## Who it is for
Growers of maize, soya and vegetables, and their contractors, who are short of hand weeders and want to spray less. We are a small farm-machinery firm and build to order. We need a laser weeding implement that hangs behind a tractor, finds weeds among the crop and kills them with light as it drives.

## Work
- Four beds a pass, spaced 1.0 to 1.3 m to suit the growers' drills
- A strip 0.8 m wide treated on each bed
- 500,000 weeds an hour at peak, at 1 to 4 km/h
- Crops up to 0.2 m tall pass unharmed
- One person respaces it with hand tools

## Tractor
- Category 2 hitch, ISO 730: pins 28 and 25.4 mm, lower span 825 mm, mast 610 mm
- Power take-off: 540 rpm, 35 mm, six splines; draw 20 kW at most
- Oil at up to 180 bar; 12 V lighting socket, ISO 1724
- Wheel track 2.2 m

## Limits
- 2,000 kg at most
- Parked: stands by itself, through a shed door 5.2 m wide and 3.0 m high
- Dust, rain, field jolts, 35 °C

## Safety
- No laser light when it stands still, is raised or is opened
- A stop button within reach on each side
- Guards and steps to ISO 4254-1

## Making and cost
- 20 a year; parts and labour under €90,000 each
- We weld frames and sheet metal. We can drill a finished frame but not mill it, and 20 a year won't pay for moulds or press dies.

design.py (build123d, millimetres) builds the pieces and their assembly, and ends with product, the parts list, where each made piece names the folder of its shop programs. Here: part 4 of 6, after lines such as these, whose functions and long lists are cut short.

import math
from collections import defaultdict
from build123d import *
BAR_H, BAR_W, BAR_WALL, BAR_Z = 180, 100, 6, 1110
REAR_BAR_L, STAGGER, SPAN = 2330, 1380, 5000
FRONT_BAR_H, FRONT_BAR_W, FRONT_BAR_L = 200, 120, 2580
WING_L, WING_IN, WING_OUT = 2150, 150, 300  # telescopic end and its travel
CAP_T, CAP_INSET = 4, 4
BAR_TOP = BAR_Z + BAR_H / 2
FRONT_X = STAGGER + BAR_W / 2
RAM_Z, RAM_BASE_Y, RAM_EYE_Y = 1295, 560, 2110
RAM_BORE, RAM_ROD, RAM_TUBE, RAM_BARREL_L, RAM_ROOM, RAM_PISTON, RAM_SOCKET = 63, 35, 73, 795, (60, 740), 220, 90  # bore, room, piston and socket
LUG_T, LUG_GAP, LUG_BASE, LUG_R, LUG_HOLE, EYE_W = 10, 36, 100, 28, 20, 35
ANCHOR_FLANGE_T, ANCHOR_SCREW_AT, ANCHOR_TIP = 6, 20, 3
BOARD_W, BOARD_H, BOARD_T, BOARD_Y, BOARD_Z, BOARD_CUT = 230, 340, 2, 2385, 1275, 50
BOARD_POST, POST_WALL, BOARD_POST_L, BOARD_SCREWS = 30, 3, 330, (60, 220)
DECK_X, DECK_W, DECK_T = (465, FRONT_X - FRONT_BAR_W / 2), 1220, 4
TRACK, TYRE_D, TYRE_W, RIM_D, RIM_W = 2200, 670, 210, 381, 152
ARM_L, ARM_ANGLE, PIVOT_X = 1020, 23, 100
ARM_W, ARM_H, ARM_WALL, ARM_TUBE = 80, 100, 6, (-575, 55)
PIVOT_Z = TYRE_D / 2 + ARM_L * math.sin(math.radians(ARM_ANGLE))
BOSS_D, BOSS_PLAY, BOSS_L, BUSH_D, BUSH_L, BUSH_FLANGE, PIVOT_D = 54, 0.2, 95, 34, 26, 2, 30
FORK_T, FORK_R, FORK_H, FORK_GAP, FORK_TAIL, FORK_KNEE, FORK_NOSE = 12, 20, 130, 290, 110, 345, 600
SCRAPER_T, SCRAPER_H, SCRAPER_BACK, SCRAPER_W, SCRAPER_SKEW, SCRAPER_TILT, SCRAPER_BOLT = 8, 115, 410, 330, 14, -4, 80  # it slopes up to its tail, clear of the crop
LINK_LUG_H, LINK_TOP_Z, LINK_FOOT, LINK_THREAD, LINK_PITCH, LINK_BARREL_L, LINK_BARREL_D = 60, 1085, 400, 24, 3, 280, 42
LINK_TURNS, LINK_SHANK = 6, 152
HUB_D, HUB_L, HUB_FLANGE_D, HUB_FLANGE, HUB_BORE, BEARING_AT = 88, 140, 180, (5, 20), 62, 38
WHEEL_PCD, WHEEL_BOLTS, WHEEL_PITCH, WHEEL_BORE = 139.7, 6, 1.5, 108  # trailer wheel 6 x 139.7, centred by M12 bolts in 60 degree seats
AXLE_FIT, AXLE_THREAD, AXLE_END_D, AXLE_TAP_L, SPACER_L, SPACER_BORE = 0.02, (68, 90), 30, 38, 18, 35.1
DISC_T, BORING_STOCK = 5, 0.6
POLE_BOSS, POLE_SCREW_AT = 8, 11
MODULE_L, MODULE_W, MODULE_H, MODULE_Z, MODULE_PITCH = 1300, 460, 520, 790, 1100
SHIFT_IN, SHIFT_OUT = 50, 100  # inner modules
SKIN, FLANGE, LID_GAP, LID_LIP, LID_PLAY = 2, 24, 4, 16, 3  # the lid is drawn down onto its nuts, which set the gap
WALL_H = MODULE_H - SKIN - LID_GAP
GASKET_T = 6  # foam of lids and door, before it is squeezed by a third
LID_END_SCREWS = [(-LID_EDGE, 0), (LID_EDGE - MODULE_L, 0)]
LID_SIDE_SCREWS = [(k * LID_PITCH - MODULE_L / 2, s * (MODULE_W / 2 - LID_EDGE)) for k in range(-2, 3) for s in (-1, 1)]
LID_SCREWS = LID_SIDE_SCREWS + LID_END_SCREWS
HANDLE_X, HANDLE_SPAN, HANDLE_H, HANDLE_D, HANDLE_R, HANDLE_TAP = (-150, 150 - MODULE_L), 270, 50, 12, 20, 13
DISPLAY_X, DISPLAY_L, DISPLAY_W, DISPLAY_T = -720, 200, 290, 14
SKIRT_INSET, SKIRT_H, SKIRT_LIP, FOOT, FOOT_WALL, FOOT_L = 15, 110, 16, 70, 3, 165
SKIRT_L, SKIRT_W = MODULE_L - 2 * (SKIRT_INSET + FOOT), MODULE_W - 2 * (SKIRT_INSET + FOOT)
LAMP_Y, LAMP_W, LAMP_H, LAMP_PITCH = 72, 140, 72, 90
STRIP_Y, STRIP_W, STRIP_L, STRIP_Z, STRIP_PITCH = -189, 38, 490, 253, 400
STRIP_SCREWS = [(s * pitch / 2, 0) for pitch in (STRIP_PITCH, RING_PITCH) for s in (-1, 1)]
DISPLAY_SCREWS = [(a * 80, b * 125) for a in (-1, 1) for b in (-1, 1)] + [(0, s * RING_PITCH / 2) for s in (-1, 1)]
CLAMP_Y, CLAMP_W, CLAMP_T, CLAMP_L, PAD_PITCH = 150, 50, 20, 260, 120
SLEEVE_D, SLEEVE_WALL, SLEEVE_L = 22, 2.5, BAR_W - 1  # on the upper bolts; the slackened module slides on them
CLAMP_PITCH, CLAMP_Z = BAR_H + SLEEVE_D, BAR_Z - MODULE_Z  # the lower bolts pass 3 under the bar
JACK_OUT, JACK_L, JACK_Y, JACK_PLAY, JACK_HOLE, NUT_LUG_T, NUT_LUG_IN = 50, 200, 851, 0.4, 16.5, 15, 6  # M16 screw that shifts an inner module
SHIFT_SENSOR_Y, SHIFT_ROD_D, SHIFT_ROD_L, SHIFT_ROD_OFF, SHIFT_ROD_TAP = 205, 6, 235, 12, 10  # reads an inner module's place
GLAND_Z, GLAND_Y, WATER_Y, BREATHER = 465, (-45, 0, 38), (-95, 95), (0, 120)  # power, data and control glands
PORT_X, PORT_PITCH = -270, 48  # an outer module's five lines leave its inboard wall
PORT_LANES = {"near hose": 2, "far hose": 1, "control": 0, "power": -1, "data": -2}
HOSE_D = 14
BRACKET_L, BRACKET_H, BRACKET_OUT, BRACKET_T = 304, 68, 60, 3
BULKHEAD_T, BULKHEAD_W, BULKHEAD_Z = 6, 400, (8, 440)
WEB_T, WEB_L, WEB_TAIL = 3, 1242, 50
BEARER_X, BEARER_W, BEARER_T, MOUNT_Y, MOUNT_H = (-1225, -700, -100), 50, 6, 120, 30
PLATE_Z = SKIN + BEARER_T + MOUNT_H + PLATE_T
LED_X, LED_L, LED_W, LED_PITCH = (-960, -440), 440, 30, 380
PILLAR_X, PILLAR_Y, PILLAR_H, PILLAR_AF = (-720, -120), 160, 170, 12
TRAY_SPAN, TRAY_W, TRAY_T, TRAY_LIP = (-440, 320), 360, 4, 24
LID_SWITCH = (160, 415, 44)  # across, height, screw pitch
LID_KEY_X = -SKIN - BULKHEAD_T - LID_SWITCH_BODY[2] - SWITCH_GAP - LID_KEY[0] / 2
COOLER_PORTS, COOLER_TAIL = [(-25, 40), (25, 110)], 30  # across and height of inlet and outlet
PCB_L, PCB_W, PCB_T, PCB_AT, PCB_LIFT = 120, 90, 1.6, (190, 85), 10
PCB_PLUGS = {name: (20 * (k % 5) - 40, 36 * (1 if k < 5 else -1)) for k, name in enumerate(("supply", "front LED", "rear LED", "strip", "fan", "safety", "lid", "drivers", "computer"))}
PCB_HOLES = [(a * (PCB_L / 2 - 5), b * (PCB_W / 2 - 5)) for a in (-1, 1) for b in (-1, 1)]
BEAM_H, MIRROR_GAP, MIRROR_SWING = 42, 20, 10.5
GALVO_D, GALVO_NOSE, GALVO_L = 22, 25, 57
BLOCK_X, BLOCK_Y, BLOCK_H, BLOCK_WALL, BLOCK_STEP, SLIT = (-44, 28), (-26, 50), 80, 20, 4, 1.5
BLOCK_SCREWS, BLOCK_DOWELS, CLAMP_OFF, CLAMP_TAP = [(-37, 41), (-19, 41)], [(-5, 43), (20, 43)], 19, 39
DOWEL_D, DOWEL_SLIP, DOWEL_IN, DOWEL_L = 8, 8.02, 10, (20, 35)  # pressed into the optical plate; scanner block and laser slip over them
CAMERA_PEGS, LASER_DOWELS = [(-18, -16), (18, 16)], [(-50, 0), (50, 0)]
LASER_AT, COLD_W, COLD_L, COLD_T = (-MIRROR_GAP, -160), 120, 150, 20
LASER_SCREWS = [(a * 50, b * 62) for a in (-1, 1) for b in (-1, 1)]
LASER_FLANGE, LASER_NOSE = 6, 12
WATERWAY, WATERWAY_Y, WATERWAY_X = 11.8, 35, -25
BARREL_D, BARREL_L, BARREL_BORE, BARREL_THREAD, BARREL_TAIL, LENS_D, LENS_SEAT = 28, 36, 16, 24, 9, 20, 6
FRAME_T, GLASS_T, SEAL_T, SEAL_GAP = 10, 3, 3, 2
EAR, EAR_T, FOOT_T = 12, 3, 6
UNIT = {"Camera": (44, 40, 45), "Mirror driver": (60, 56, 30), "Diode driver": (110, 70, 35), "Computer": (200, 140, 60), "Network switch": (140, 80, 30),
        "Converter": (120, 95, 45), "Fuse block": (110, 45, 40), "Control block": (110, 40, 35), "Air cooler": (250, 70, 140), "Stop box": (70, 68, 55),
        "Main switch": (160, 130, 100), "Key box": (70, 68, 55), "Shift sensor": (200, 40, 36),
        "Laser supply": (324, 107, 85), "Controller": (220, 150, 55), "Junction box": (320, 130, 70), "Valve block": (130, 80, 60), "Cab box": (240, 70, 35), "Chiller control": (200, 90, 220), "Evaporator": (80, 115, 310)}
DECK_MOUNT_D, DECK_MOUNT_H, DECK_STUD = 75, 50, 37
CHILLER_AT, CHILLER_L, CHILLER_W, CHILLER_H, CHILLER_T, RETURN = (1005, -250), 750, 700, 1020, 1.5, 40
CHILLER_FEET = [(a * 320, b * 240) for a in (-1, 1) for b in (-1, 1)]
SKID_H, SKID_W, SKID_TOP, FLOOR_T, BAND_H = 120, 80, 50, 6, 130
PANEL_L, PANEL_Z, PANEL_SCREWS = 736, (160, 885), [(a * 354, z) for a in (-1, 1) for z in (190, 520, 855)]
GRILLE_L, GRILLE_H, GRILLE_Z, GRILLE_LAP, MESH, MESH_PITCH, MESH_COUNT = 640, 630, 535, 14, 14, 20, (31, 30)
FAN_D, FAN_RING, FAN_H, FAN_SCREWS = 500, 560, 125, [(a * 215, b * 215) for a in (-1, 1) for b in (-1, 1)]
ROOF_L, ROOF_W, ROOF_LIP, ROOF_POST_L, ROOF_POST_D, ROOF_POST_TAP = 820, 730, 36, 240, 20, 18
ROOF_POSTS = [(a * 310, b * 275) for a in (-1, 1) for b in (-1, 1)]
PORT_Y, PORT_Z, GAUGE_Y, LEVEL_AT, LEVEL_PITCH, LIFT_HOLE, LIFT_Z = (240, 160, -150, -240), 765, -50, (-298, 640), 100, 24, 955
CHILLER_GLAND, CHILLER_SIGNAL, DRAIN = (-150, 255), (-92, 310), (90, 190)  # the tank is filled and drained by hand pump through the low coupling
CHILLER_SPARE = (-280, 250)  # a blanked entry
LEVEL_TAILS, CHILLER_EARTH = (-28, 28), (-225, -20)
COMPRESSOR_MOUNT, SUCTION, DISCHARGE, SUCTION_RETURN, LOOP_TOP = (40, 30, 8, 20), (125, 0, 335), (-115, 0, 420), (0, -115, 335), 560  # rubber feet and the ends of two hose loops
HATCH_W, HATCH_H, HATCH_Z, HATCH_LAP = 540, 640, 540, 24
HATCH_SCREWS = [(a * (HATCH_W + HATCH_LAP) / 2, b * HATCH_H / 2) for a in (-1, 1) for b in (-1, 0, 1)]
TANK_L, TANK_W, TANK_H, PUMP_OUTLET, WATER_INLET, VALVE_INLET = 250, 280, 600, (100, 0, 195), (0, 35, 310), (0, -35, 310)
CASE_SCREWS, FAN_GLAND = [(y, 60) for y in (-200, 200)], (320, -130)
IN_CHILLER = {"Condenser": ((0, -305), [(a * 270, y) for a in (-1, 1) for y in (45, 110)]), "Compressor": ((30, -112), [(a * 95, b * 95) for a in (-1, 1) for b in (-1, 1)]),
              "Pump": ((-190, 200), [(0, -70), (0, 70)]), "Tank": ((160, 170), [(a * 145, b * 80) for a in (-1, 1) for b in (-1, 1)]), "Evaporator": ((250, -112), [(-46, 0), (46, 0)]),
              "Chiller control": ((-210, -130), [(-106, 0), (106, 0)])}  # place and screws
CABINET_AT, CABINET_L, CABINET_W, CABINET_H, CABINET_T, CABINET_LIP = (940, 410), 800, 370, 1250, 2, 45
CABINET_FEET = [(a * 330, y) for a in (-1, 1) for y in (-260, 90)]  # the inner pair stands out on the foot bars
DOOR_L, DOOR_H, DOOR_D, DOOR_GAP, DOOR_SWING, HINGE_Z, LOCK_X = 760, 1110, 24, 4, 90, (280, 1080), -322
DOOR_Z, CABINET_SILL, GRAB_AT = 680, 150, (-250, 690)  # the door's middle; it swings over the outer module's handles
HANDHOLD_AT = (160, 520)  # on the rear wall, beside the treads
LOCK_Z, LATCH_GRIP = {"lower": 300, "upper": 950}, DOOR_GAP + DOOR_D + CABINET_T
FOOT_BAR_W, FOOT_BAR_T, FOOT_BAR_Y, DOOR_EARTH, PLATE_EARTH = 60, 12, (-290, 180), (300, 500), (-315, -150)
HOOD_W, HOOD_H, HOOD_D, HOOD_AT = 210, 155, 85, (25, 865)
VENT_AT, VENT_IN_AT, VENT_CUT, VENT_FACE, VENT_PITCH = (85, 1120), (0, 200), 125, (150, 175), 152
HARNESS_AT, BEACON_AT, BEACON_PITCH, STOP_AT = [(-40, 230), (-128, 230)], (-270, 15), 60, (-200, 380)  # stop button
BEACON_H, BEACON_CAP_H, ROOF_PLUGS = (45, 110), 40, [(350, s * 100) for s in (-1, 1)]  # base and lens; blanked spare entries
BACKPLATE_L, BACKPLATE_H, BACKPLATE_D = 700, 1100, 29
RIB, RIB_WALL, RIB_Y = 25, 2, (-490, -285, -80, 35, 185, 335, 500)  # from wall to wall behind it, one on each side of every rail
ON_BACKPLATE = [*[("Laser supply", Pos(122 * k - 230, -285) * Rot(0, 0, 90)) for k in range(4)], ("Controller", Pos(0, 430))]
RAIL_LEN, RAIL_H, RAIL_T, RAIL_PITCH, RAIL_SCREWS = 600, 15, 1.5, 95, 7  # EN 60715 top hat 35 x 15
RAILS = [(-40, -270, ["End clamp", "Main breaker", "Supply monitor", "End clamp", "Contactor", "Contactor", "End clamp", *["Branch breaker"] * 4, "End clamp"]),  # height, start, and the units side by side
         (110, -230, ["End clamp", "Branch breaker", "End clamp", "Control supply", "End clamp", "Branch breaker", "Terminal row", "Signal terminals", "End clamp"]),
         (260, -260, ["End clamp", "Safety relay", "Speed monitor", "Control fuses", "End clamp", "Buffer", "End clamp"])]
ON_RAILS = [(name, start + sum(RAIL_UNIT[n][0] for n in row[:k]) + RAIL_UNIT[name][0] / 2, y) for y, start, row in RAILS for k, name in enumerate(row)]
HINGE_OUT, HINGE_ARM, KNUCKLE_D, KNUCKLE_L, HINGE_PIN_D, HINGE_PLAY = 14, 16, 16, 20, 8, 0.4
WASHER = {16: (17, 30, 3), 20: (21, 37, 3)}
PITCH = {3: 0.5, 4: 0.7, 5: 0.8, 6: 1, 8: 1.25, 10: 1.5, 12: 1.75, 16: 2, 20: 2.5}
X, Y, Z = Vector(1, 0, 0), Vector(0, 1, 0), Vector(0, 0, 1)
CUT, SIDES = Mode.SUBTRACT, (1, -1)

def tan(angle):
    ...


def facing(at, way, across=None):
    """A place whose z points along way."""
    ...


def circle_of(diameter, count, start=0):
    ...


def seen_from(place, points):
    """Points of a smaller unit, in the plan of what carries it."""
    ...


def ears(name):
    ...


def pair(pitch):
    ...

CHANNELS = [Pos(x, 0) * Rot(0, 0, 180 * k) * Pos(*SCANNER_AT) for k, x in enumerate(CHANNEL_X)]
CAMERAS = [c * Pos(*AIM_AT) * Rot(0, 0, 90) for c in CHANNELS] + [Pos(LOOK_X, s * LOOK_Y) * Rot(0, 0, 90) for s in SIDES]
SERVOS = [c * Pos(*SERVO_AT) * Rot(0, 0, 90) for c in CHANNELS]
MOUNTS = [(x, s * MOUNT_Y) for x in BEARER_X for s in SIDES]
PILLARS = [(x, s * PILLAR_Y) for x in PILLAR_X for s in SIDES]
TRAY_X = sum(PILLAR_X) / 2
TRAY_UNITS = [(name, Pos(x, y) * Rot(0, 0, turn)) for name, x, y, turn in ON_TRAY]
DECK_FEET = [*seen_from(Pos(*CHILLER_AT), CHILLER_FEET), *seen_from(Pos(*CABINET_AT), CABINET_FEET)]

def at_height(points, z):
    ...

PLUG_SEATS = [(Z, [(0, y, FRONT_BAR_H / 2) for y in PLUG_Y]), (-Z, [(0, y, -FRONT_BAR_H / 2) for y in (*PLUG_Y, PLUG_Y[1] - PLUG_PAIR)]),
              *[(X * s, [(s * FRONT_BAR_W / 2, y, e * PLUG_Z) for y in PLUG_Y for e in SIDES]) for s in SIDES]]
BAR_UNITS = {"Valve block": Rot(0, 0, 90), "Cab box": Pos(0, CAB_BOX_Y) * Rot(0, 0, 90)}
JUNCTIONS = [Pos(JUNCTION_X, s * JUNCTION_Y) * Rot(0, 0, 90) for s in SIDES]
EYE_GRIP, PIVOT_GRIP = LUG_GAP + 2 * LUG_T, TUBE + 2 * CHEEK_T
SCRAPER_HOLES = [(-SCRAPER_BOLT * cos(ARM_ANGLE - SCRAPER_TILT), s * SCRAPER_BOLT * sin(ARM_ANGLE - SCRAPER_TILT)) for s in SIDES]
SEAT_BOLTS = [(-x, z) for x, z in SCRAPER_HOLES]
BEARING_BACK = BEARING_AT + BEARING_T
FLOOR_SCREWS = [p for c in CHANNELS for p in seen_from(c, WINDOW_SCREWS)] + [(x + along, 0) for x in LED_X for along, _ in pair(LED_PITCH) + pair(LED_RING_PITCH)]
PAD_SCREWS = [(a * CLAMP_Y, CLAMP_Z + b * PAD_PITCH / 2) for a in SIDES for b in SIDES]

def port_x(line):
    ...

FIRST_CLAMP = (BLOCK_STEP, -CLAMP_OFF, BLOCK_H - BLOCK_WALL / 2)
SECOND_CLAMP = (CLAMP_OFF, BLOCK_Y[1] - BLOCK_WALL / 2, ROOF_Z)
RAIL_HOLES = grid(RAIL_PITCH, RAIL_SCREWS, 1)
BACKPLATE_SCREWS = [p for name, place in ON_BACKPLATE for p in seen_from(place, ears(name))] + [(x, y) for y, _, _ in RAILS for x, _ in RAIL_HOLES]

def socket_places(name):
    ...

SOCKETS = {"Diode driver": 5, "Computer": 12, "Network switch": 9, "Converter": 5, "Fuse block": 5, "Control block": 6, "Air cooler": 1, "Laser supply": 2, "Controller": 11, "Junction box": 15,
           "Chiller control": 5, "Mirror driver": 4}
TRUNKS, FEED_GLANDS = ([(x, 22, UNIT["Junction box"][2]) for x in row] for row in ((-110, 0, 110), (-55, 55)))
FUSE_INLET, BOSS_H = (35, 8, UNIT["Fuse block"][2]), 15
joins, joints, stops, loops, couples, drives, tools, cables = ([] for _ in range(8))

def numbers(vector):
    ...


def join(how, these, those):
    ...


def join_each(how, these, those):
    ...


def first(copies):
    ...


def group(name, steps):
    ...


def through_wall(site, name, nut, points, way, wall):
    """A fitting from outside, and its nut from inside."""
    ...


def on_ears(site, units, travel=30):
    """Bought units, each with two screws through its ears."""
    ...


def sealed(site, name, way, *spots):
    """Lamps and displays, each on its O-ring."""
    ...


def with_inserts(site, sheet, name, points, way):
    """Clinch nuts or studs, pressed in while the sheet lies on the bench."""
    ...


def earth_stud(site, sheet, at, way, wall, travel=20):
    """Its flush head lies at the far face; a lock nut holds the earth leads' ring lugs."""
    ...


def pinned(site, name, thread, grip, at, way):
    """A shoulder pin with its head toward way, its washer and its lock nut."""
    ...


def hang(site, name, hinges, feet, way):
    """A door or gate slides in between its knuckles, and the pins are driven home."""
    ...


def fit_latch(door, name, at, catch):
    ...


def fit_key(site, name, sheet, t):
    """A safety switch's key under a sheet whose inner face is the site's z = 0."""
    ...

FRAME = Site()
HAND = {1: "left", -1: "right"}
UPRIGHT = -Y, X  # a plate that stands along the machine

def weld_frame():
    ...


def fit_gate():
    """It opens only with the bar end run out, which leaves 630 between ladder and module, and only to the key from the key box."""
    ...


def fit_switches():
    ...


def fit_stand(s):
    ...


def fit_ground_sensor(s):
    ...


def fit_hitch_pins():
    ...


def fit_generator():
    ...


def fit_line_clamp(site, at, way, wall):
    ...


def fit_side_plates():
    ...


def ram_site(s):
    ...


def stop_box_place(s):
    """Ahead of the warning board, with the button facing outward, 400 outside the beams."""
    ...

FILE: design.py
def fit_bar_end(s):
    name = f"{HAND[s]} bar end"
    fixed = FRAME.on(Pos(FRONT_X, 0, BAR_Z) * Rot(0, 0, 90 - 90 * s))
    wing, upright, tail = fixed.on(body=name), FRAME.on(body=name), SPAN / 2 - CAP_T - WING_L
    tube, cap = wing.put("Bar end", Pos(0, tail, 0)), wing.put("Bar cap", facing((0, SPAN / 2 - CAP_T, 0), Y, X))
    lugs = wing.put("Rod lug", *[facing((e * (LUG_GAP + LUG_T) / 2 - LUG_T / 2, RAM_EYE_Y, BAR_H / 2), X, Y) for e in SIDES])
    post = upright.put("Warning post", Pos(FRONT_X, s * BOARD_Y, BAR_TOP))
    join("weld", tube, cap + lugs + post)
    steps = [first(tube), wing.step(cap, Y, 30), wing.step(lugs + post, Z, 30)]
    wiper = fixed.put("Wiper", facing((0, FRONT_BAR_L / 2, 0), Y, X))
    join("glue", wiper, ["Front bar-1"])
    station = upright.on(stop_box_place(s))
    stop = station.put("Stop box") + station.put("Stop head", facing((0, UNIT["Stop box"][1] / 2, UNIT["Stop box"][2] / 2), Y))
    ram, piston = ram_site(s), ram_site(s).on(body=f"{HAND[s]} cylinder rod")
    barrel, rod = ram.put("Cylinder barrel") + ram.put("Cylinder pipe"), piston.put("Cylinder rod")
    join("weld", barrel[:1], barrel[1:])
    fixed.joint(f"{name} slide", "slide", name, (0, FRONT_BAR_L / 2, 0), Y, range=[-WING_IN, WING_OUT])
    FRAME.joint(f"{ram.body} swing", "hinge", ram.body, ram.at.position, X, range=[-1, 1])
    ram.joint(f"{HAND[s]} outer shift", "slide", piston.body, (0, 0, RAM_BARREL_L), Z, range=[-WING_IN, WING_OUT])
    loops.append({"between": [piston.body, name], "at": [FRONT_X, s * RAM_EYE_Y, RAM_Z], "axis": numbers(X)})
    drives.append({"joint": f"{HAND[s]} outer shift", "by": barrel[:1] + rod, "rated": 15000, "peak": 21000, "speed": 50, "brake": True})  # pull and push at 70 bar; load checks are the brake
    board, anchor = FRONT_X - BOARD_POST / 2, FRAME.on(facing((FRONT_X + LUG_GAP / 2 + LUG_T, s * RAM_BASE_Y, RAM_Z), X, -Z))
    plugs = [fixed.fit(piece, seats, way, 20) for piece in ("Wear plug", "Plug nut") for way, seats in PLUG_SEATS]
    return [fixed.step(wiper, Y, 20), group(name, steps), fixed.step(["@" + name], Y, 1100), *plugs,
            FRAME.step(barrel + rod, Z, 120), anchor.step(anchor.put("Anchor pin"), Z, 80), anchor.fit("Screw M6x12", [(ANCHOR_SCREW_AT, 0, ANCHOR_FLANGE_T)], Z, 20),
            *pinned(upright, "Eye pin", 16, EYE_GRIP, (FRONT_X, s * RAM_EYE_Y, RAM_Z), -X),
            upright.step(upright.put("Warning board", facing((board, s * BOARD_Y, BOARD_Z), -X, -Y)), -X, 30),
            *through_wall(upright, "Screw M6x40", "Lock nut M6", [(board - BOARD_T, s * BOARD_Y, BOARD_Z + z) for z in BOARD_SCREWS], -X, BOARD_T + BOARD_POST),
            station.step(stop, Z, 30), station.fit("Screw M4x8", at_height(ears("Stop box"), EAR_T), Z, 70)]


def arm_site(s):
    return FRAME.on(Pos(PIVOT_X, s * TRACK / 2, PIVOT_Z) * Rot(0, -ARM_ANGLE, 0), f"{HAND[s]} arm")


def build_wheel(s):
    axle = arm_site(s).on(facing((-ARM_L, 0, 0), Y * s))
    wheel = axle.on(body=f"{HAND[s]} wheel")
    hub, flange = wheel.put("Hub"), wheel.put("Hub flange", Pos(0, 0, HUB_FLANGE[0]))
    join("weld", hub, flange)
    steps = [first(hub), wheel.step(flange, Z, 70)]
    for e in SIDES:
        seat = facing((0, 0, e * BEARING_AT), Z * e)
        cup, seal = wheel.put("Bearing cup", seat), wheel.put("Shaft seal", facing((0, 0, e * HUB_L / 2), Z * -e))
        join("press", hub, cup + seal)
        steps += [wheel.step(cup + axle.put("Bearing cone", seat), Z * e, 50), wheel.step(seal, Z * e, 20)]
    if s > 0:
        steps += [wheel.step(wheel.put("Pole wheel", Pos(0, 0, -HUB_L / 2)), -Z, 30), *[wheel.fit("Set screw", [way * (HUB_D / 2 + POLE_BOSS) + Z * (POLE_SCREW_AT - HUB_L / 2)], way, 20) for way in (X, Y)]]
    axle.joint(f"{HAND[s]} wheel", "hinge", wheel.body, (0, 0, 0), Z * s)
    return steps + [axle.step(axle.put("Axle"), -Z, 240), axle.fit("Seal spacer", [(0, 0, BEARING_BACK)], Z, 100), axle.fit("Axle nut", [(0, 0, BEARING_BACK + SPACER_L)], Z, 90),
                    wheel.step(wheel.put("Rim") + wheel.put("Tyre"), Z, 280), wheel.fit("Wheel bolt", at_height(circle_of(WHEEL_PCD, WHEEL_BOLTS), HUB_FLANGE[1] + DISC_T), Z, 40)]


def fit_link(s):
    hand, arm = HAND[s], arm_site(s)
    top, foot = Vector(-LINK_LUG_H, s * TRACK / 2, LINK_TOP_Z), arm.point((-LINK_FOOT, 0, ARM_H / 2 + LINK_LUG_H))
    length, along = (foot - top).length, (foot - top).normalized()
    eye = FRAME.on(facing(top, along, Y.cross(along)), f"{hand} link eye")
    barrel, lower, lock = (eye.on(body=f"{hand} link {name}") for name in ("barrel", "foot", "nut"))
    upper_eye, sleeve, lower_eye = eye.put("Link upper eye"), barrel.put("Link barrel", Pos(0, 0, length / 2)), lower.put("Link lower eye", Pos(0, 0, length) * Rot(180, 0, 0))
    nut = lock.put("Link lock nut", Pos(0, 0, (length - LINK_BARREL_L) / 2 - 12))
    turns = 360 * LINK_TURNS
    FRAME.joint(f"{hand} arm", "hinge", arm.body, arm.at.position, Y, range=[-7, 7])
    FRAME.joint(f"{hand} link swing", "hinge", eye.body, top, Y, range=[-10, 10])
    eye.joint(f"{hand} link lock", "screw", lock.body, (0, 0, 90), -Z, pitch=LINK_PITCH, range=[0, turns + 360], holds_by=nut + sleeve)
    eye.joint(f"{hand} link", "screw", barrel.body, (0, 0, 110), Z, pitch=LINK_PITCH, range=[-turns, turns], after={f"{hand} link lock": turns + 360}, holds_by=nut + sleeve)
    barrel.joint(f"{hand} link foot", "screw", lower.body, (0, 0, length - 110), Z, pitch=-LINK_PITCH, range=[-turns, turns])
    loops.extend({"between": [lower.body, arm.body], "at": numbers(foot + Y * e * EYE_W / 2), "axis": numbers(Y)} for e in SIDES)  # the pin holds the eye at both faces
    return [eye.step(upper_eye + sleeve + lower_eye + nut, X, 120), *pinned(FRAME, "Eye pin", 16, EYE_GRIP, top, Y * -s), *pinned(FRAME.on(body=arm.body), "Eye pin", 16, EYE_GRIP, foot, Y * -s)]


def fit_gauge_wheel(s):
    hand, arm, out = HAND[s], arm_site(s), Y * s
    tube, boss = arm.put("Arm tube"), arm.put("Pivot boss", facing((0, 0, 0), Y))
    caps = arm.put("Arm cap", *[facing((x, 0, 0), X * e, Y) for x, e in zip(ARM_TUBE, (-1, 1))])
    forks = arm.put("Fork side", *[Pos(-ARM_L, 0, 0) * Rot(90 - 90 * e, 0, 0) for e in SIDES])
    lugs = arm.put("Link lug", *[facing((-LINK_FOOT, e * (LUG_GAP + LUG_T) / 2 + LUG_T / 2, ARM_H / 2), *UPRIGHT) for e in SIDES])
    join("weld", tube, boss + caps + forks + lugs)
    steps = [first(tube), arm.step(boss, Y, 110), arm.step(caps[:1], -X, 30), arm.step(caps[1:], X, 30), arm.step(forks[:1], Y, 30), arm.step(forks[1:], -Y, 30), arm.step(lugs, Z, 30)]
    for e in SIDES:
        steps.append(arm.fit("Pivot bush", [(0, e * BOSS_L / 2, 0)], Y * e, 40))
        join("press", boss, steps[-1]["put"])
    axle, outer = arm.on(Pos(-ARM_L, 0, 0)), FORK_GAP / 2 + FORK_T
    (x, z), (_, low) = SCRAPER_HOLES
    for e in SIDES:
        steps += [axle.step(axle.put("Axle seat", facing((0, e * FORK_GAP / 2, 0), Y * -e, X)), Y * -e, 30), axle.fit("Bolt M12x25", [(a, e * outer, b) for a, b in SEAT_BOLTS], Y * e, 40)]
    steps += [group(f"{hand} wheel", build_wheel(s)), arm.step([f"@{hand} wheel"], -X, 500), axle.fit("Bolt M16x45", [out * -outer], -out),
              axle.step(axle.put("Scraper", Pos(out * outer) * Rot(0, ARM_ANGLE - SCRAPER_TILT, 0) * Rot(90 - 90 * s, 0, 0)), out, 360), axle.fit("Bolt M16x45", [out * (outer + SCRAPER_T)], out),
              axle.fit("Bolt M12x35", [(x, s * (outer + SCRAPER_T), z)], out), axle.fit("Lock nut M12", [(x, s * FORK_GAP / 2, z)], -out, 20)]
    if s > 0:
        steps += [axle.fit("Speed sensor", [(x, -HUB_L / 2 - 2, low)], -out, 100), axle.fit("Sensor nut", [(x, -outer, low)], -out, 35)]
        steps.insert(-2, axle.fit("Sensor nut", [(x, -FORK_GAP / 2, low)], out, 10))
    return [group(f"{hand} arm", steps), FRAME.path([f"@{hand} arm"], (-400, 0, -120)), *pinned(FRAME, "Pivot pin", 20, PIVOT_GRIP, arm.at.position, -out), *fit_link(s)]


PORT_SIDES = {-1: "Left port side", 1: "Right port side"}


def weld_housing(m, lamp_side, port_side):
    middle, half = -MODULE_L / 2, MODULE_W / 2 - SKIRT_INSET
    floor = m.put("Outer floor" if port_side else "Housing floor")
    sides = [m.put(PORT_SIDES[s] if s == port_side else "Housing side", Pos(middle, s * MODULE_W / 2, 0) * Rot(0, 0, 90 - 90 * s))[0] for s in SIDES]
    feet = m.put("Skirt foot", *[Pos(middle + a * (SKIRT_L + FOOT) / 2, b * (SKIRT_W + FOOT) / 2, 0) for a in SIDES for b in SIDES])
    rails = m.put("Skirt side", *[facing((middle, s * (half - SKIN), -SKIRT_H / 2), X * s, Z) for s in SIDES])
    front = m.put("Skirt end", facing((-SKIRT_INSET - SKIN, 0, -SKIRT_H / 2), -Y, Z))
    rear = m.put("Lamp skirt" if lamp_side else "Skirt end", facing((SKIRT_INSET + SKIN - MODULE_L, 0, -SKIRT_H / 2), Y * (lamp_side or 1), Z * (lamp_side or 1)))
    join("weld", floor, sides + feet), join("weld", front, feet[:2]), join("weld", rear, feet[2:]), join("weld", rails[:1], feet[::2]), join("weld", rails[1:], feet[1::2])
    steps = [first(floor), with_inserts(m, floor, "Blind nut", at_height(FLOOR_SCREWS, SKIN), Z), *[m.step([side], Y * s, 40) for side, s in zip(sides, SIDES)],
             m.step(feet, -Z, 30), m.step(rails + front + rear, -Z, 180)]
    if port_side:
        bracket = m.put("Loop bracket", Pos(PORT_X, port_side * (MODULE_W / 2 + BRACKET_OUT), GLAND_Z) * Rot(0, 0, 90 + 90 * port_side))
        join("weld", bracket, [sides[SIDES.index(port_side)]])
        steps.append(m.step(bracket, Y * port_side, 20))
    for wall, points in ((floor[0], LID_END_SCREWS), *[(side, [(x, y) for x, y in LID_SIDE_SCREWS if y * s > 0]) for side, s in zip(sides, SIDES)]):
        steps.append(m.fit("Rivet nut", at_height(points, WALL_H), Z, 25))
        join("crimp", steps[-1]["put"], [wall])
    return steps, floor


def fit_underside(m, floor, lamp_side):
    """Windows and lamps."""
    gaskets = m.put("Window gasket", *[c * Pos(0, 0, -SEAL_GAP) for c in CHANNELS])
    panes = m.put("Exit window", *[c * Pos(0, 0, -SEAL_GAP - GLASS_T) for c in CHANNELS])
    frames = m.put("Window frame", *CHANNELS)
    portholes = m.put("Camera window", *[c * Pos(0, 0, -0.1) for c in CAMERAS])
    join("glue", portholes, floor)  # neutral silicone
    rear = -MODULE_L
    steps = [m.step(gaskets + portholes, -Z, 30), m.step(panes, -Z, 30), m.step(frames, -Z, 30), *sealed(m, "LED bar", -Z, *[facing((x, 0, 0), -Z, X) for x in LED_X]),
             m.fit("Screw M5x16", at_height(FLOOR_SCREWS, -FRAME_T), -Z, 20),
             *sealed(m, "Status strip", -X, facing((rear, STRIP_Y, STRIP_Z), -X, Z)), m.fit("Seal screw M4x8", [(rear + SKIN, STRIP_Y, STRIP_Z + z) for z, _ in STRIP_SCREWS], X, 20)]
    if lamp_side:
        face = SKIRT_INSET + SKIN - MODULE_L
        steps += [m.step(m.put("Tail lamp", facing((face, lamp_side * LAMP_Y, -SKIRT_H / 2), -X, Y)), -X, 20),
                  m.fit("Screw M4x8", [(face + SKIN, lamp_side * LAMP_Y + y, -SKIRT_H / 2) for y, _ in pair(LAMP_PITCH)], X, 40)]
    return steps

def fit_inner_frame(m, name, floor):
    wall = m.on(facing((-SKIN, 0, 0), -X, -Y))
    bulkhead = wall.put("Bulkhead")
    webs = m.put("Frame web", *[facing((-SKIN - BULKHEAD_T, s * (BULKHEAD_W - WEB_T) / 2 + WEB_T / 2, SKIN), *UPRIGHT) for s in SIDES])
    bearers = m.put("Bearer", *[Pos(x, 0, SKIN) for x in BEARER_X])
    join("weld", webs, bulkhead + bearers)
    across, height, pitch = LID_SWITCH
    pads = m.put("Clamp pad", *[facing((0, s * CLAMP_Y, CLAMP_Z), X, Z) for s in SIDES])
    join("glue", pads, floor)  # bedded in sealant round their bolts
    return [group(f"{name} frame", [first(bearers), m.step(webs[:1], Y, 20), m.step(webs[1:], -Y, 20), m.step(bulkhead, X, 20)]), m.path([f"@{name} frame"], (0, 0, 4), (-24, 0, 0), (0, 0, 560)),
            m.step(pads, X, 20), m.fit("Bolt M12x25", [(-SKIN - BULKHEAD_T, y, z) for y, z in PAD_SCREWS], -X, 70),
            m.fit("Plate mount", at_height(MOUNTS, SKIN + BEARER_T), Z, 560), m.fit("Seal screw M8x16", at_height(MOUNTS, 0), -Z, 30),
            wall.step(wall.put("Lid switch", Pos(across, height, BULKHEAD_T)), Z, 30), wall.fit("Screw M4x8", [(across + x, height, BULKHEAD_T + EAR_T) for x, _ in pair(pitch)], Z, 70)]


def entries(port_side):
    """Where each line passes a module's wall, and the way out."""
    if port_side:
        return {line: Vector(port_x(line), port_side * MODULE_W / 2, GLAND_Z) for line in PORT_LANES}, Y * port_side
    return {line: Vector(0, y, GLAND_Z) for line, y in zip(("power", "data", "control", "near hose", "far hose"), GLAND_Y + WATER_Y)}, X


def fit_entries(m, port_side):
    (at, way), steps = entries(port_side), through_wall(m, "Breather", "Nut M20", [(0, *BREATHER)], X, SKIN)
    for name, nut, lines in (("Gland M20", "Nut M20", ("data", "control")), ("Water coupling", "Nut M20", ("near hose", "far hose")), ("Gland M32", "Nut M32", ("power",))):
        points = [at[line] for line in lines]
        steps += [m.fit(name, points, way, 100), m.fit(nut, [p - way * SKIN for p in points], -way, 45)]
    if port_side:
        steps += through_wall(m, "Gland M20", "Nut M20", [(0, GLAND_Y[1], GLAND_Z)], X, SKIN) + fit_line_clamp(m, (PORT_X, port_side * (MODULE_W / 2 + BRACKET_OUT), GLAND_Z), way, BRACKET_T)
    return steps


FIRST_GALVO = facing((-MIRROR_GAP, 0, BLOCK_H - GALVO_NOSE), -Z, X + Y)
SECOND_GALVO = facing((0, BLOCK_Y[1] - GALVO_NOSE, BEAM_H), -Y, X - Z)


def build_optics(plate, name):
    """The channels face left and right in turn, so each step fits two that face the same way."""
    steps = [first(base := plate.put("Optical plate"))]
    for length, at, points in zip(DOWEL_L, (Location(), Pos(*LASER_AT)), (BLOCK_DOWELS, LASER_DOWELS)):
        steps.append(with_inserts(plate, base, f"Dowel {DOWEL_D}x{length}", at_height([p for c in CHANNELS for p in seen_from(c * at, points)], -DOWEL_IN), Z))
    for k in (0, 1):
        channels = CHANNELS[k::2]
        c = plate.on(channels[0])

        def fit(piece, spots, way, travel):
            return c.step(plate.put(piece, *[at * spot for at in channels for spot in spots]), way, travel)

        laser, nose = Pos(*LASER_AT), LASER_AT[1] + COLD_L / 2 + LASER_NOSE
        steps += [fit("Cold plate", [laser], Z, 30), fit("Laser", [laser * Pos(0, 0, COLD_T)], Z, 30), fit("Screw M5x35", [laser * Pos(x, y, COLD_T + LASER_FLANGE) for x, y in LASER_SCREWS], Z, 50),
                  fit("Hose barb", [laser * facing((COLD_W / 2, s * WATERWAY_Y, COLD_T / 2), X, Z) for s in SIDES], X, 20), fit("Screw plug", [laser * facing((WATERWAY_X, -COLD_L / 2, COLD_T / 2), -Y)], -Y, 20),
                  barrels := fit("Lens barrel", [facing((-MIRROR_GAP, nose, BEAM_H), Y)], Y, 20), lenses := fit("Focusing lens", [facing((-MIRROR_GAP, nose + BARREL_L - LENS_SEAT, BEAM_H), Y)], Y, 15),
                  blocks := fit("Scanner block", [Location()], Z, 90), fit("Screw M5x90", [Pos(x, y, BLOCK_H) for x, y in BLOCK_SCREWS], Z, 100)]
        join_each("glue", lenses["put"], barrels["put"])
        for axis, rotor, spot, way in (("across", "First mirror", FIRST_GALVO, Z), ("along", "Second mirror", SECOND_GALVO, Y)):
            steps.append(fit("Galvanometer", [spot], way, 80))
            join_each("clamp", steps[-1]["put"], blocks["put"])
            for n, at, stator in zip((k + 1, k + 3), channels, list(steps[-1]["put"])):
                title, motor = f"{name} laser {n} {axis}", plate.on(at * spot)
                mirror = motor.on(body=title).put(rotor)
                steps[-1]["put"] += mirror
                motor.joint(title, "hinge", title, (0, 0, -20), Z, range=[-MIRROR_SWING, MIRROR_SWING])
                drives.append({"joint": title, "by": [stator, *mirror], "rated": 0.03, "peak": 0.15, "speed": 3000})
                if axis == "along":
                    tools.append({"on": mirror[0], "at": numbers(plate.on(at).point((0, 0, BEAM_H))), "payload_kg": 0})
        steps += [fit("Screw M4x35", [facing(FIRST_CLAMP, X)], X, 45), fit("Screw M4x35", [facing(SECOND_CLAMP, Z)], Z, 45)]
    return steps + on_ears(plate, [("Camera", c) for c in CAMERAS] + [("Mirror driver", s) for s in SERVOS]) + [plate.fit("Tray pillar", at_height(PILLARS, 0), Z, 30)]


def build_tray(tray):
    posts = seen_from(Pos(*PCB_AT), PCB_HOLES)
    return [first(tray.put("Electronics tray")), *on_ears(tray, TRAY_UNITS), tray.fit("Board spacer", at_height(posts, 0), Z, 20),
            tray.step(tray.put("Interlock board", Pos(*PCB_AT, PCB_LIFT)), Z, 20), tray.fit("Screw M3x6", at_height(posts, PCB_LIFT + PCB_T), Z, 20)]


def fit_lid(m, name, display):
    middle, under = -MODULE_L / 2, MODULE_H - SKIN
    lid = m.put("Display lid" if display else "Lid", Pos(middle, 0, MODULE_H) * Rot(180, 0, 0))
    steps = [first(lid), m.step(m.put("Handle", *[Pos(x, 0, MODULE_H) for x in HANDLE_X]), Z, 20), m.fit("Seal screw M6x12", [(x, s * HANDLE_SPAN / 2, under) for x in HANDLE_X for s in SIDES], -Z, 20)]
    steps += fit_key(m.on(Pos(LID_KEY_X, -LID_SWITCH[0], under)), "Lid key", lid, SKIN)
    if display:
        steps += sealed(m, "Display case", Z, Pos(DISPLAY_X, 0, MODULE_H))
        steps[-1]["put"] += m.put("Display glass", Pos(DISPLAY_X, 0, MODULE_H + DISPLAY_T))
        steps.append(m.fit("Seal screw M4x8", [(DISPLAY_X + x, y, under) for x, y in DISPLAY_SCREWS], -Z, 20))
    gasket = m.put("Lid gasket", Pos(middle, 0, WALL_H - (GASKET_T - LID_GAP) / 2))  # at its free thickness, half the squeeze to each side
    return [m.step(gasket, Z, 30), group(f"{name} lid", steps), m.step([f"@{name} lid"], Z, 40), m.fit("Seal screw M6x20", at_height(LID_SCREWS, MODULE_H), Z, 30)]


def module_site(s, outer):
    x, y = STAGGER * outer - CLAMP_T, s * MODULE_PITCH * (0.5 + outer)
    return FRAME.on(Pos(x, y, MODULE_Z), f"{HAND[s]} bar end" if outer else f"{HAND[s]} inner module")


def fit_shift_screw(s, name, nut):
    head = FRAME.on(facing((BAR_W + JACK_OUT, s * JACK_Y, BAR_Z), Y * s))
    turning, turn = head.on(body=f"{name} screw"), 360 / PITCH[16]
    collar, screw = turning.put("Lock nut M16", facing((0, 0, -LUG_T - JACK_PLAY), -Z)), turning.put("Bolt M16x200")
    head.joint(turning.body, "hinge", turning.body, (0, 0, -LUG_T / 2), -Z, range=[-SHIFT_IN * turn, SHIFT_OUT * turn])
    couples.append({"follows": f"{name} shift", "drive": turning.body, "ratio": 1 / turn, "between": nut + screw})
    return [FRAME.step(collar, X, 40), head.step(screw, Z, JACK_L + 10)]


def shift_sensor_site(s):
    return FRAME.on(facing((BAR_W, s * SHIFT_SENSOR_Y, BAR_Z - s * SHIFT_ROD_OFF), X, Y * s))


def fit_shift_sensor(m, s):
    case, eye = shift_sensor_site(s), m.on(facing((2 * CLAMP_T + BAR_W, -s * CLAMP_Y, CLAMP_Z), X, Y * s))
    return [case.step(case.put("Shift sensor") + eye.put("Shift rod"), Z, 50), case.fit("Screw M4x8", at_height(ears("Shift sensor"), EAR_T), Z, 50), eye.fit("Screw M4x8", [(0, 0, EAR_T)], Z, 20)]


def fit_module(s, outer):
    m, name, lamp_side = module_site(s, outer), f"{HAND[s]} {'outer' if outer else 'inner'}", 0 if outer else -s
    plate = m.on(Pos(0, 0, PLATE_Z))
    tray = plate.on(Pos(TRAY_X, 0, PILLAR_H + TRAY_T))
    steps, floor = weld_housing(m, lamp_side, -s * outer)
    steps += [*fit_underside(m, floor, lamp_side), *fit_inner_frame(m, name, floor), *fit_entries(m, -s * outer), group(f"{name} optics", build_optics(plate, name)), m.step([f"@{name} optics"], Z, 560),
              plate.fit("Nut M8", at_height(MOUNTS, 0), Z, 30), group(f"{name} tray", build_tray(tray)), m.step([f"@{name} tray"], Z, 340),
              plate.fit("Screw M6x12", at_height(PILLARS, PILLAR_H + TRAY_T), Z, 20), *fit_lid(m, name, s < 0 and not outer)]
    back = CLAMP_T + BAR_W
    straps = m.put("Clamp strap", *[facing((back, e * s * CLAMP_Y, CLAMP_Z), X, Z) for e in SIDES])
    bolts = [Vector(back + CLAMP_T, a * CLAMP_Y, CLAMP_Z + b * CLAMP_PITCH / 2) for a in SIDES for b in SIDES]
    sleeves = m.put("Bolt sleeve", *[facing((CLAMP_T + (BAR_W - SLEEVE_L) / 2, p.Y, p.Z), X) for p in bolts if p.Z > CLAMP_Z])
    clamp = [m.step(straps, X, 40), *[step for p in bolts for step in (m.fit("Washer M16", [p], X, 160), m.fit("Bolt M16x140", [p + X * WASHER[16][2]], X, 160))]]
    if not outer:
        rail = f"Top rail-{SIDES.index(s) + 1}"
        nut = m.put("Nut lug", facing((back + CLAMP_T, s * (CLAMP_Y + CLAMP_W / 2 - NUT_LUG_IN - NUT_LUG_T / 2) - NUT_LUG_T / 2, CLAMP_Z), Y, Z))
        join("weld", straps[:1], nut)
        clamp[:1] = [group(f"{name} strap", [first(straps[:1]), m.step(nut, X, 20)]), m.step([f"@{name} strap"], Z, 300), m.step(straps[1:], X, 40)]
        clamp += fit_shift_screw(s, name, nut) + fit_shift_sensor(m, s)
        FRAME.joint(f"{name} shift", "slide", m.body, m.point((CLAMP_T + BAR_W / 2, 0, CLAMP_Z)), Y * s, range=[-SHIFT_IN, SHIFT_OUT], holds_by=[straps[0], "Rear bar-1"])
        stops.extend({"joint": f"{name} shift", "at": at, "between": [strap, rail]} for at, strap in zip((-SHIFT_IN, SHIFT_OUT), straps))
    return [group(f"{name} module", steps), m.path([f"@{name} module"], (-60, 0, 0), (0, 0, 800)), m.path(sleeves, (180, 0, 0), (0, 0, 300)), *clamp]


DECK_TOP = BAR_TOP + DECK_T
CHILLER, CABINET = (FRAME.on(Pos(*at, DECK_TOP + DECK_MOUNT_H + lift)) for at, lift in ((CHILLER_AT, 0), (CABINET_AT, FOOT_BAR_T)))
CHILLER_FLOOR = CHILLER.on(Pos(0, 0, SKID_H + FLOOR_T))


def fit_chiller():
    c, floor, rear, half = CHILLER, CHILLER_FLOOR, -CHILLER_L / 2, CHILLER_W / 2
    ends = c.put("Chiller rear", Pos(rear, 0, 0)) + c.put("Chiller front", Rot(0, 0, 180) * Pos(rear, 0, 0))
    skids = c.put("Chiller skid", *[Rot(0, 0, turn) * Pos(rear + CHILLER_T, 0, 0) for turn in (0, 180)])
    base, top = c.put("Chiller floor", Pos(0, 0, SKID_H)), c.put("Chiller top", Pos(0, 0, CHILLER_H) * Rot(180, 0, 0))
    join("weld", base, skids), join("weld", top, ends)
    steps = [first(ends), c.step(top, Z, 150), *through_wall(c, "Gland M20", "Nut M20", [(*FAN_GLAND, CHILLER_H)], Z, CHILLER_T),
             *through_wall(c, "Water coupling", "Nut M20", [(rear, y, PORT_Z) for y in PORT_Y] + [(rear, *DRAIN)], -X, CHILLER_T),
             *through_wall(c, "Pressure gauge", "Nut M20", [(rear, GAUGE_Y, PORT_Z)], -X, CHILLER_T), *through_wall(c, "Gland M63", "Nut M63", [(rear, *CHILLER_GLAND)], -X, CHILLER_T),
             *through_wall(c, "Gland M32", "Nut M32", [(rear, *CHILLER_SIGNAL)], -X, CHILLER_T), *through_wall(c, "Blanking plug", "Nut M20", [(rear, *CHILLER_SPARE)], -X, CHILLER_T),
             c.step(c.put("Level gauge", facing((rear, *LEVEL_AT), -X, Y)), -X, 20),
             c.path(c.put("Screw M6x12", *[facing((rear + CHILLER_T, LEVEL_AT[0], LEVEL_AT[1] + z), X) for z, _ in pair(LEVEL_PITCH)]), (100, 0, 0), (0, -150, 0))]
    roof = c.on(Pos(0, 0, CHILLER_H))
    fan = roof.put("Fan ring") + roof.on(body="fan").put("Fan rotor")
    roof.joint("chiller fan", "hinge", "fan", (0, 0, 80), Z)
    drives.append({"joint": "chiller fan", "by": list(fan), "rated": 2.5, "peak": 5, "speed": 8100})
    steps += [c.step(fan, Z, 30), roof.fit("Screw M6x12", at_height(FAN_SCREWS, -CHILLER_T), -Z, 20), roof.fit("Roof post", at_height(ROOF_POSTS, 0), Z, 20),
              roof.fit("Screw M8x16", at_height(ROOF_POSTS, -CHILLER_T), -Z, 30), c.step(roof.put("Rain roof", Pos(0, 0, ROOF_POST_L + CHILLER_T) * Rot(180, 0, 0)), Z, 60),
              roof.fit("Screw M8x16", at_height(ROOF_POSTS, ROOF_POST_L + CHILLER_T), Z, 30)]
    case, steps = group("chiller case", steps), [first(skids), c.step(base, Z, 20)]
    for name, (at, screws) in IN_CHILLER.items():
        feet = seen_from(Pos(*at), screws)
        if name == "Compressor":
            steps += [floor.fit("Compressor mount", at_height(feet, 0), Z, 30), floor.fit("Lock nut M8", at_height(feet, -FLOOR_T), -Z, 30),
                      floor.step(floor.put(name, Pos(*at, COMPRESSOR_MOUNT[1])), Z, 750), floor.fit("Lock nut M8", at_height(feet, COMPRESSOR_MOUNT[1] + FOOT_T), Z, 20)]
        else:
            steps += [floor.step(floor.put(name, Pos(*at)), Z, 750), floor.fit("Screw M6x12", at_height(feet, FOOT_T), Z, 20)]
    pump, evaporator = (floor.on(Pos(*IN_CHILLER[name][0])) for name in ("Pump", "Evaporator"))
    steps += [floor.step(pump.put("Supply manifold", Pos(*PUMP_OUTLET) * Rot(0, 0, 90)) + evaporator.put("Return manifold", Pos(*WATER_INLET)) + evaporator.put("Expansion valve", Pos(*VALVE_INLET)), Z, 30),
              floor.fit("Earth screw", [(*CHILLER_EARTH, 0)], Z, 20)]
    steps += [case, c.step(["@chiller case"], Z, 900), *[c.fit("Screw M6x8", [(s * rear, y, z) for y, z in CASE_SCREWS], X * -s, 20) for s in SIDES]]
    frame, mesh = c.put("Grille frame", facing((0, -half, 0), *UPRIGHT)), c.put("Grille", facing((0, CHILLER_T - half, GRILLE_Z), *UPRIGHT))
    join("weld", frame, mesh)  # spot welds
    steps += [group("grille", [first(frame), c.step(mesh, Y, 20)]), c.step(["@grille"], -Y, 30), c.step(c.put("Chiller panel", facing((0, half + CHILLER_T, 0), *UPRIGHT)), Y, 30),
              *[c.fit("Tapping screw", [(x, s * (half + CHILLER_T), z) for x, z in PANEL_SCREWS], Y * s, 20) for s in SIDES],
              c.step(c.put("Chiller hatch", facing((-rear, 0, HATCH_Z), X, Y)), X, 30), c.fit("Tapping screw", [(CHILLER_T - rear, y, HATCH_Z + z) for y, z in HATCH_SCREWS], X, 20)]
    nuts = [c.path(c.put("Lock nut M12", Pos(x, y, FLOOR_T)), (0, 0, DECK_STUD), (-x / 5, 0, 0), (0, 0.6 * y, 0)) for x, y in CHILLER_FEET]
    return [group("chiller", steps), c.step(["@chiller"], Z, 60), *nuts]


SHELL = CABINET.on(Pos(0, 0, CABINET_T))
BACKPLATE = CABINET.on(facing((0, CABINET_T + BACKPLATE_D - CABINET_W / 2, CABINET_H / 2), Y, -X))
DOOR_FACE = CABINET_W / 2 + DOOR_GAP + DOOR_D
HOOD_GLAND = (-CABINET_L / 2 - HOOD_D / 2, HOOD_AT[0], HOOD_AT[1] - HOOD_H / 2)


def build_door(hinges):
    door = CABINET.on(body="door")
    leaf, halves = door.put("Cabinet door", facing((0, DOOR_FACE, DOOR_Z), *UPRIGHT)), door.put("Hinge leaf", *hinges)
    join("weld", leaf, halves)
    CABINET.joint("door", "hinge", "door", hinges[0].position, -Z, range=[0, DOOR_SWING], after={f"{which} latch": 90 for which in LOCK_Z}, holds_by="hand")
    stops.append({"joint": "door", "at": DOOR_SWING, "between": [*leaf, "Door magnet-1"]})
    steps = [first(leaf), door.step(halves, X, 20), *earth_stud(door, leaf, (DOOR_EARTH[0], DOOR_FACE, DOOR_EARTH[1]), -Y, CABINET_T),
             door.step(door.put("Handle", facing((GRAB_AT[0], DOOR_FACE, GRAB_AT[1]), Y, X)), Y, 20),
             door.fit("Seal screw M6x12", [(GRAB_AT[0], DOOR_FACE - CABINET_T, GRAB_AT[1] + z) for z, _ in pair(HANDLE_SPAN)], -Y, 20)]
    for which, z in LOCK_Z.items():
        steps += fit_latch(door, f"{which} latch", (LOCK_X, DOOR_FACE, z), "Cabinet shell-1")
    return steps + through_wall(door, "Stop button", "Nut M22", [(STOP_AT[0], DOOR_FACE, STOP_AT[1])], Y, CABINET_T)


def fit_cabinet():
    c, s, rear = CABINET, SHELL, -CABINET_L / 2
    shell, bottom, top = s.put("Cabinet shell"), c.put("Cabinet bottom"), c.put("Cabinet top", Pos(0, 0, CABINET_H) * Rot(0, 180, 0))
    hood, plate = s.put("Cable hood", facing((rear - HOOD_D, *HOOD_AT), X, Y)), BACKPLATE.put("Backplate")
    hinges = [Pos(DOOR_L / 2 + HINGE_ARM, CABINET_W / 2 + HINGE_OUT, z) for z in HINGE_Z]
    feet, seal = c.put("Hinge foot", *hinges), c.put("Door gasket", facing((0, CABINET_W / 2 + GASKET_T, DOOR_Z), *UPRIGHT))
    bars = c.put("Foot bar", *[Pos(x, 0, -FOOT_BAR_T) for x, y in CABINET_FEET if y > 0])
    ribs = BACKPLATE.put("Backplate rib", *[Pos(0, y, -CABINET_T - RIB / 2) for y in RIB_Y])
    join("weld", shell, bottom + top + hood + ribs + feet), join("weld", plate, ribs), join("weld", bottom, bars), join("glue", seal, shell)
    steps = [first(shell), group("backplate", [first(plate), with_inserts(BACKPLATE, plate, "Clinch nut M4", at_height(BACKPLATE_SCREWS, -CABINET_T), -Z), *earth_stud(BACKPLATE, plate, (*PLATE_EARTH, -CABINET_T), Z, CABINET_T),
                                               BACKPLATE.step(ribs, -Z, 20)]),
             c.step(["@backplate"], Z, CABINET_H), c.step(bottom, -Z, 160), c.step(bars, -Z, 20), c.step(top, Z, 60), c.step(hood, -X, 20), c.step(feet, Y, 20), c.step(seal, Y, 40),
             s.step(s.put("Hood gland", facing(HOOD_GLAND, -Z, X)), -Z, 60), s.path(s.put("Nut M40", Pos(Vector(HOOD_GLAND) + Z * CABINET_T)), (0, 0, 25), (120, 0, 0)),
             s.fit("Gland M63", [(rear, *at) for at in HARNESS_AT], -X), s.path(s.put("Nut M63", *[facing((rear + CABINET_T, *at), X) for at in HARNESS_AT]), (15, 0, 0), (0, 60, 0), (100, 0, 0)),
             s.step(s.put("Handle", facing((rear, *HANDHOLD_AT), -X, Y)), -X, 20),
             s.path(s.put("Seal screw M6x12", *[facing((rear + CABINET_T, HANDHOLD_AT[0], HANDHOLD_AT[1] + z), X) for z, _ in pair(HANDLE_SPAN)]), (80, 0, 0), (0, 80, 0))]
    for e, (y, z) in ((-1, VENT_AT), (1, VENT_IN_AT)):
        steps += [s.step(s.put("Filter fan", facing((-e * rear, y, z), X * e, Y)), X * e, 70), s.fit("Screw M4x8", [(-e * (rear + CABINET_T), y, z + up) for up, _ in pair(VENT_PITCH)], X * -e, 100)]
    beacon = c.on(Pos(*BEACON_AT, CABINET_H))
    steps += sealed(beacon, "Beacon base", Z)
    steps[-1]["put"] += beacon.put("Beacon lens", Pos(0, 0, BEACON_H[0])) + beacon.put("Beacon cap", Pos(0, 0, sum(BEACON_H)))
    steps += [beacon.fit("Seal screw M4x8", at_height(pair(BEACON_PITCH), -CABINET_T), -Z, 20), c.fit("Roof plug", at_height(ROOF_PLUGS, CABINET_H), Z),
              c.path(c.put("Nut M20", *[facing(p, -Z) for p in at_height(ROOF_PLUGS, CABINET_H - CABINET_T)]), (0, 0, -60), (-100, 0, 0), (0, 350, 0))]
    inside = on_ears(BACKPLATE, ON_BACKPLATE)
    for height, _, _ in RAILS:
        rail = BACKPLATE.put("DIN rail", Pos(0, height))
        units = [BACKPLATE.put(name, Pos(x, y, RAIL_H))[0] for name, x, y in ON_RAILS if y == height]
        join("snap", units, rail)
        inside += [c.step(rail, Y, 400), BACKPLATE.fit("Screw M4x8", [(x, height, RAIL_T) for x, _ in RAIL_HOLES], Z, 20), c.step(units[::2], Y, 400), c.step(units[1::2], Y, 400)]
    nuts = [c.path(c.put("Lock nut M12", Pos(x, y, CABINET_T * (y > 0))), *([(0, 0, CABINET_SILL + 150), (0, 250, 0)] if y > 0 else [(0, 0, DECK_STUD + 20), (x / 2, 0, 0)])) for x, y in CABINET_FEET]
    return [group("cabinet", steps), c.step(["@cabinet"], Z, 60), *nuts, *inside,
            group("door", build_door(hinges)), *hang(c, "door", hinges, feet, Z)]


UNDER_DECK = FRAME.on(Pos(0, 0, BAR_TOP) * Rot(180, 0, 0))
ON_FRONT_BAR = FRAME.on(Pos(FRONT_X, 0, BAR_Z + FRONT_BAR_H / 2))


def assemble():
    return [*weld_frame(), *[step for s in SIDES for step in fit_stand(s) + fit_ground_sensor(s)],
            FRAME.fit("Deck mount", at_height(DECK_FEET, DECK_TOP), Z, 50), FRAME.fit("Lock nut M12", at_height(DECK_FEET, BAR_TOP), -Z, 250),
            *on_ears(UNDER_DECK, [("Junction box", j) for j in JUNCTIONS], 250), *on_ears(ON_FRONT_BAR, list(BAR_UNITS.items())), *fit_gauge_wheel(1), *fit_gauge_wheel(-1), *fit_hitch_pins(),
            *fit_generator(), *fit_bar_end(1), *fit_bar_end(-1), *fit_switches(), *fit_gate(), *fit_chiller(),
            *fit_cabinet(), *[step for outer in (0, 1) for s in SIDES for step in fit_module(s, outer)], *fit_side_plates()]


# Cables, hoses and pipes
# Outside, but for the outer modules' loops, they are tied to the frame every 300 mm; ties, plugs and ring lugs are not drawn

RUBBER, BRAID, BLUE, ORANGE, GREEN, EARTH = "black rubber", "stainless steel", "#2a62c4 plastic", "orange plastic", "green plastic", "#9fc020 plastic"
LEAD_D, LOW_LANE, HIGH_LANE, SIDE_LANE = 5, 172, 345, 188
LANES = circle_of(18, 3, 90)  # in the side plate's grommet
LOOP_R, LOOP = 130, ((1095, 790), (840, 790))  # least radius and lowest corners of an outer module's loop


def run(site, *points):
    return [(site.body, site.point(p)) for p in points]


def cable(d, corners, finish=RUBBER, bend=4):
    """Straight runs between corners, each rounded to so many diameters, or as far as there is room."""
    legs = [b - a for (_, a), (_, b) in zip(corners, corners[1:])]
    cuts = [0, *[bend * d * tan(a.get_angle(b) / 2) for a, b in zip(legs, legs[1:])], 0]
    room = [min(1, leg.length / (a + b + 1e-9)) for leg, a, b in zip(legs, cuts, cuts[1:])]
    cuts = [0, *[cut * min(a, b) for cut, a, b in zip(cuts[1:], room, room[1:])], 0]
    through = []
    for (near, start), (far, end), leg, a, b in zip(corners, corners[1:], legs, cuts, cuts[1:]):
        way = leg.normalized()
        through.append([near, numbers(start + way * a), numbers(way)])
        if leg.length - a - b > 0.5:
            through.append([far, numbers(end - way * b), numbers(way)])
    cables.append({"d": d, "finish": finish, "through": through})


def socket(place, name, k):
    return (place * Pos(*socket_places(name)[k])).position


def level(p, z):
    return Vector(p.X, p.Y, z)


def hop(site, d, a, b, z, finish=RUBBER, bend=4):
    """From one upright socket to another."""
    cable(d, run(site, a, level(a, z), level(b, z), b), finish, bend)


def hose_to(y, port_side):
    return "near hose" if y * (port_side or -1) > 0 else "far hose"

def wire_module(m, display, port_side):
    """Lays all inside it, and returns the inner ends of its feeds."""
    at, way = entries(port_side)
    plate, tray = Pos(0, 0, PLATE_Z), Pos(TRAY_X, 0, PLATE_Z + PILLAR_H + TRAY_T)
    *drivers, converter, fuses, control, computer, switch, fans = ([socket(tray * spot, name, k) for k in range(SOCKETS[name])] for name, spot in TRAY_UNITS)
    on_tray = {name: tray * spot for name, spot in TRAY_UNITS}
    board = {name: (tray * Pos(*PCB_AT, PCB_LIFT + PCB_T) * Pos(*spot)).position for name, spot in PCB_PLUGS.items()}

    def to_tray(start, end, side, lane, finish=RUBBER, d=LEAD_D):
        """Under the tray and up beside it; from behind, along its edge past the air cooler."""
        low, high, behind = LOW_LANE + 3 * lane, HIGH_LANE + 6 * lane, start.X < PILLAR_X[0]
        rise = Vector((min(start.X, PILLAR_X[0] - 110) if behind else min(max(start.X, PILLAR_X[0] + 40), PILLAR_X[1] - 70)) + 6 * lane, side * SIDE_LANE)
        cable(d, run(m, start, level(start, low), level(rise, low), level(rise, high), *[(PILLAR_X[0], rise.Y, high)] * behind, level(end, high), end), finish)

    for k, (c, servo) in enumerate(zip(CHANNELS, SERVOS)):
        side, plugs = (-1) ** k, [socket(plate * servo, "Mirror driver", n) for n in range(4)]
        for galvo, plug, high in ((FIRST_GALVO, plugs[2], 150), (SECOND_GALVO, plugs[3], 125)):
            tail, out = [(plate * c * galvo * Pos(0, y, 4.5 - GALVO_L)).position for y in (19, 45)]
            cable(4, run(m, tail, out, level(plug, high), plug), GREY)
        to_tray(plugs[0], converter[k], side, 0)
        to_tray(plugs[1], computer[k], side, 1, GREY)
        to_tray((plate * c * Pos(*LASER_AT) * Pos(0, -57, 2 * BEAM_H - COLD_T + 12)).position, drivers[k][0], -side, 2, ORANGE, 6)
        hop(m, 6, fuses[k], drivers[k][1], 305 + 7 * k, ORANGE)
        hop(m, 4, drivers[k][2], drivers[k + 1][3] if k < 3 else board["drivers"], 298, BLUE)
        hop(m, LEAD_D, computer[4 + k], drivers[k][4], 316 + 6 * k, GREY)  # CAN and this laser's own gate line
    for k, camera in enumerate(CAMERAS):
        to_tray((plate * camera * Pos(0, 0, UNIT["Camera"][2] + 8)).position, switch[k], (-1) ** k, 4, GREEN)
    for x, plug in zip(LED_X, ("rear LED", "front LED")):
        to_tray(Vector(x, 0, 8), board[plug], 1, 5, d=4)
    for k, (a, b, finish) in enumerate(((fuses[4], converter[4], ORANGE), (control[0], computer[8], RUBBER), (control[1], switch[8], RUBBER), (control[2], board["supply"], RUBBER),
                                        (control[3], board["safety"], BLUE), (computer[9], switch[6], GREEN), (computer[10], board["computer"], GREY))):
        hop(m, LEAD_D, a, b, 318 + 4 * k, finish)
    hop(m, 4, fans[0], board["fan"], 405)
    across, height, _ = LID_SWITCH
    cable(4, run(m, (-35, -across, height - 20), (-35, -across, 335), level(board["lid"], 335), board["lid"]))
    cable(4, run(m, (8 - MODULE_L, STRIP_Y, STRIP_Z), (50 - MODULE_L, STRIP_Y, STRIP_Z), (50 - MODULE_L, STRIP_Y, 390), level(board["strip"], 390), board["strip"]))
    if display:
        cable(LEAD_D, run(m, (DISPLAY_X, 0, MODULE_H - 8), (DISPLAY_X, 0, 440), (DISPLAY_X - 300, 60, 440), (DISPLAY_X - 300, 140, 420), level(computer[11], 420), computer[11]), GREY)

    def barb(k, s, z):
        """Off a cold plate's barb, and up."""
        place = plate * CHANNELS[k] * Pos(*LASER_AT)
        tip, knee = [(place * Pos(COLD_W / 2 + out, s * WATERWAY_Y, COLD_T / 2)).position for out in (30, 76)]
        return [tip, knee, level(knee, z)]

    def port(y, z):
        """Off a coupling and down, clear of the tray's front edge as it sways on its mounts."""
        tail = at[hose_to(y, port_side)] - way * 32
        return [tail, *[(tail.X, y, GLAND_Z)] * abs(port_side), (-78, y, GLAND_Z), (-58, y, z)]

    def cooler(k, out):
        x, z = COOLER_PORTS[k]
        return (on_tray["Air cooler"] * Pos(x, UNIT["Air cooler"][1] / 2 + COOLER_TAIL + out, z)).position

    for a, b in ((port(WATER_Y[1], 204), barb(3, -1, 204)), (barb(3, 1, 154), barb(2, -1, 154)), (barb(2, 1, 188), barb(1, -1, 188)),
                 (barb(1, 1, 154), barb(0, -1, 154)), (barb(0, 1, cooler(0, 0).Z), [cooler(0, 0)]), ([cooler(1, 0), cooler(1, 55), level(cooler(1, 55), 204)], port(WATER_Y[0], 204))):
        cable(HOSE_D, run(m, *a, *b[::-1]), BLUE, 3.2)
    inlet = (on_tray["Fuse block"] * Pos(*FUSE_INLET) * Pos(0, 0, BOSS_H)).position
    ends = {"power": inlet, "data": switch[7], "control": control[4]}
    if port_side:  # under the hoses
        return {**{line: run(m, end, level(end, 405), at[line] - way * 75) for line, end in ends.items()}, "stop": run(m, control[5], level(control[5], 420), (-75, GLAND_Y[1], GLAND_Z))}
    return {line: run(m, end, level(end, GLAND_Z), at[line] - way * 50) for line, end in ends.items()}


def junction(s):
    """The sockets, the three conduit glands and the two power glands of the box on that side, each from the middle outward."""
    place = UNDER_DECK.at * JUNCTIONS[SIDES.index(-s)]
    glands = [[(x, y, z + BOSS_H) for x, y, z in row] for row in (TRUNKS, FEED_GLANDS)]
    return [sorted(((place * Pos(*p)).position for p in points), key=lambda p: s * p.Y) for points in (socket_places("Junction box"), *glands)]


def into(corners, plug):
    """On at the last corner's height, and up into a socket under the deck."""
    return corners + run(FRAME, level(plug, corners[-1][1].Z), plug)
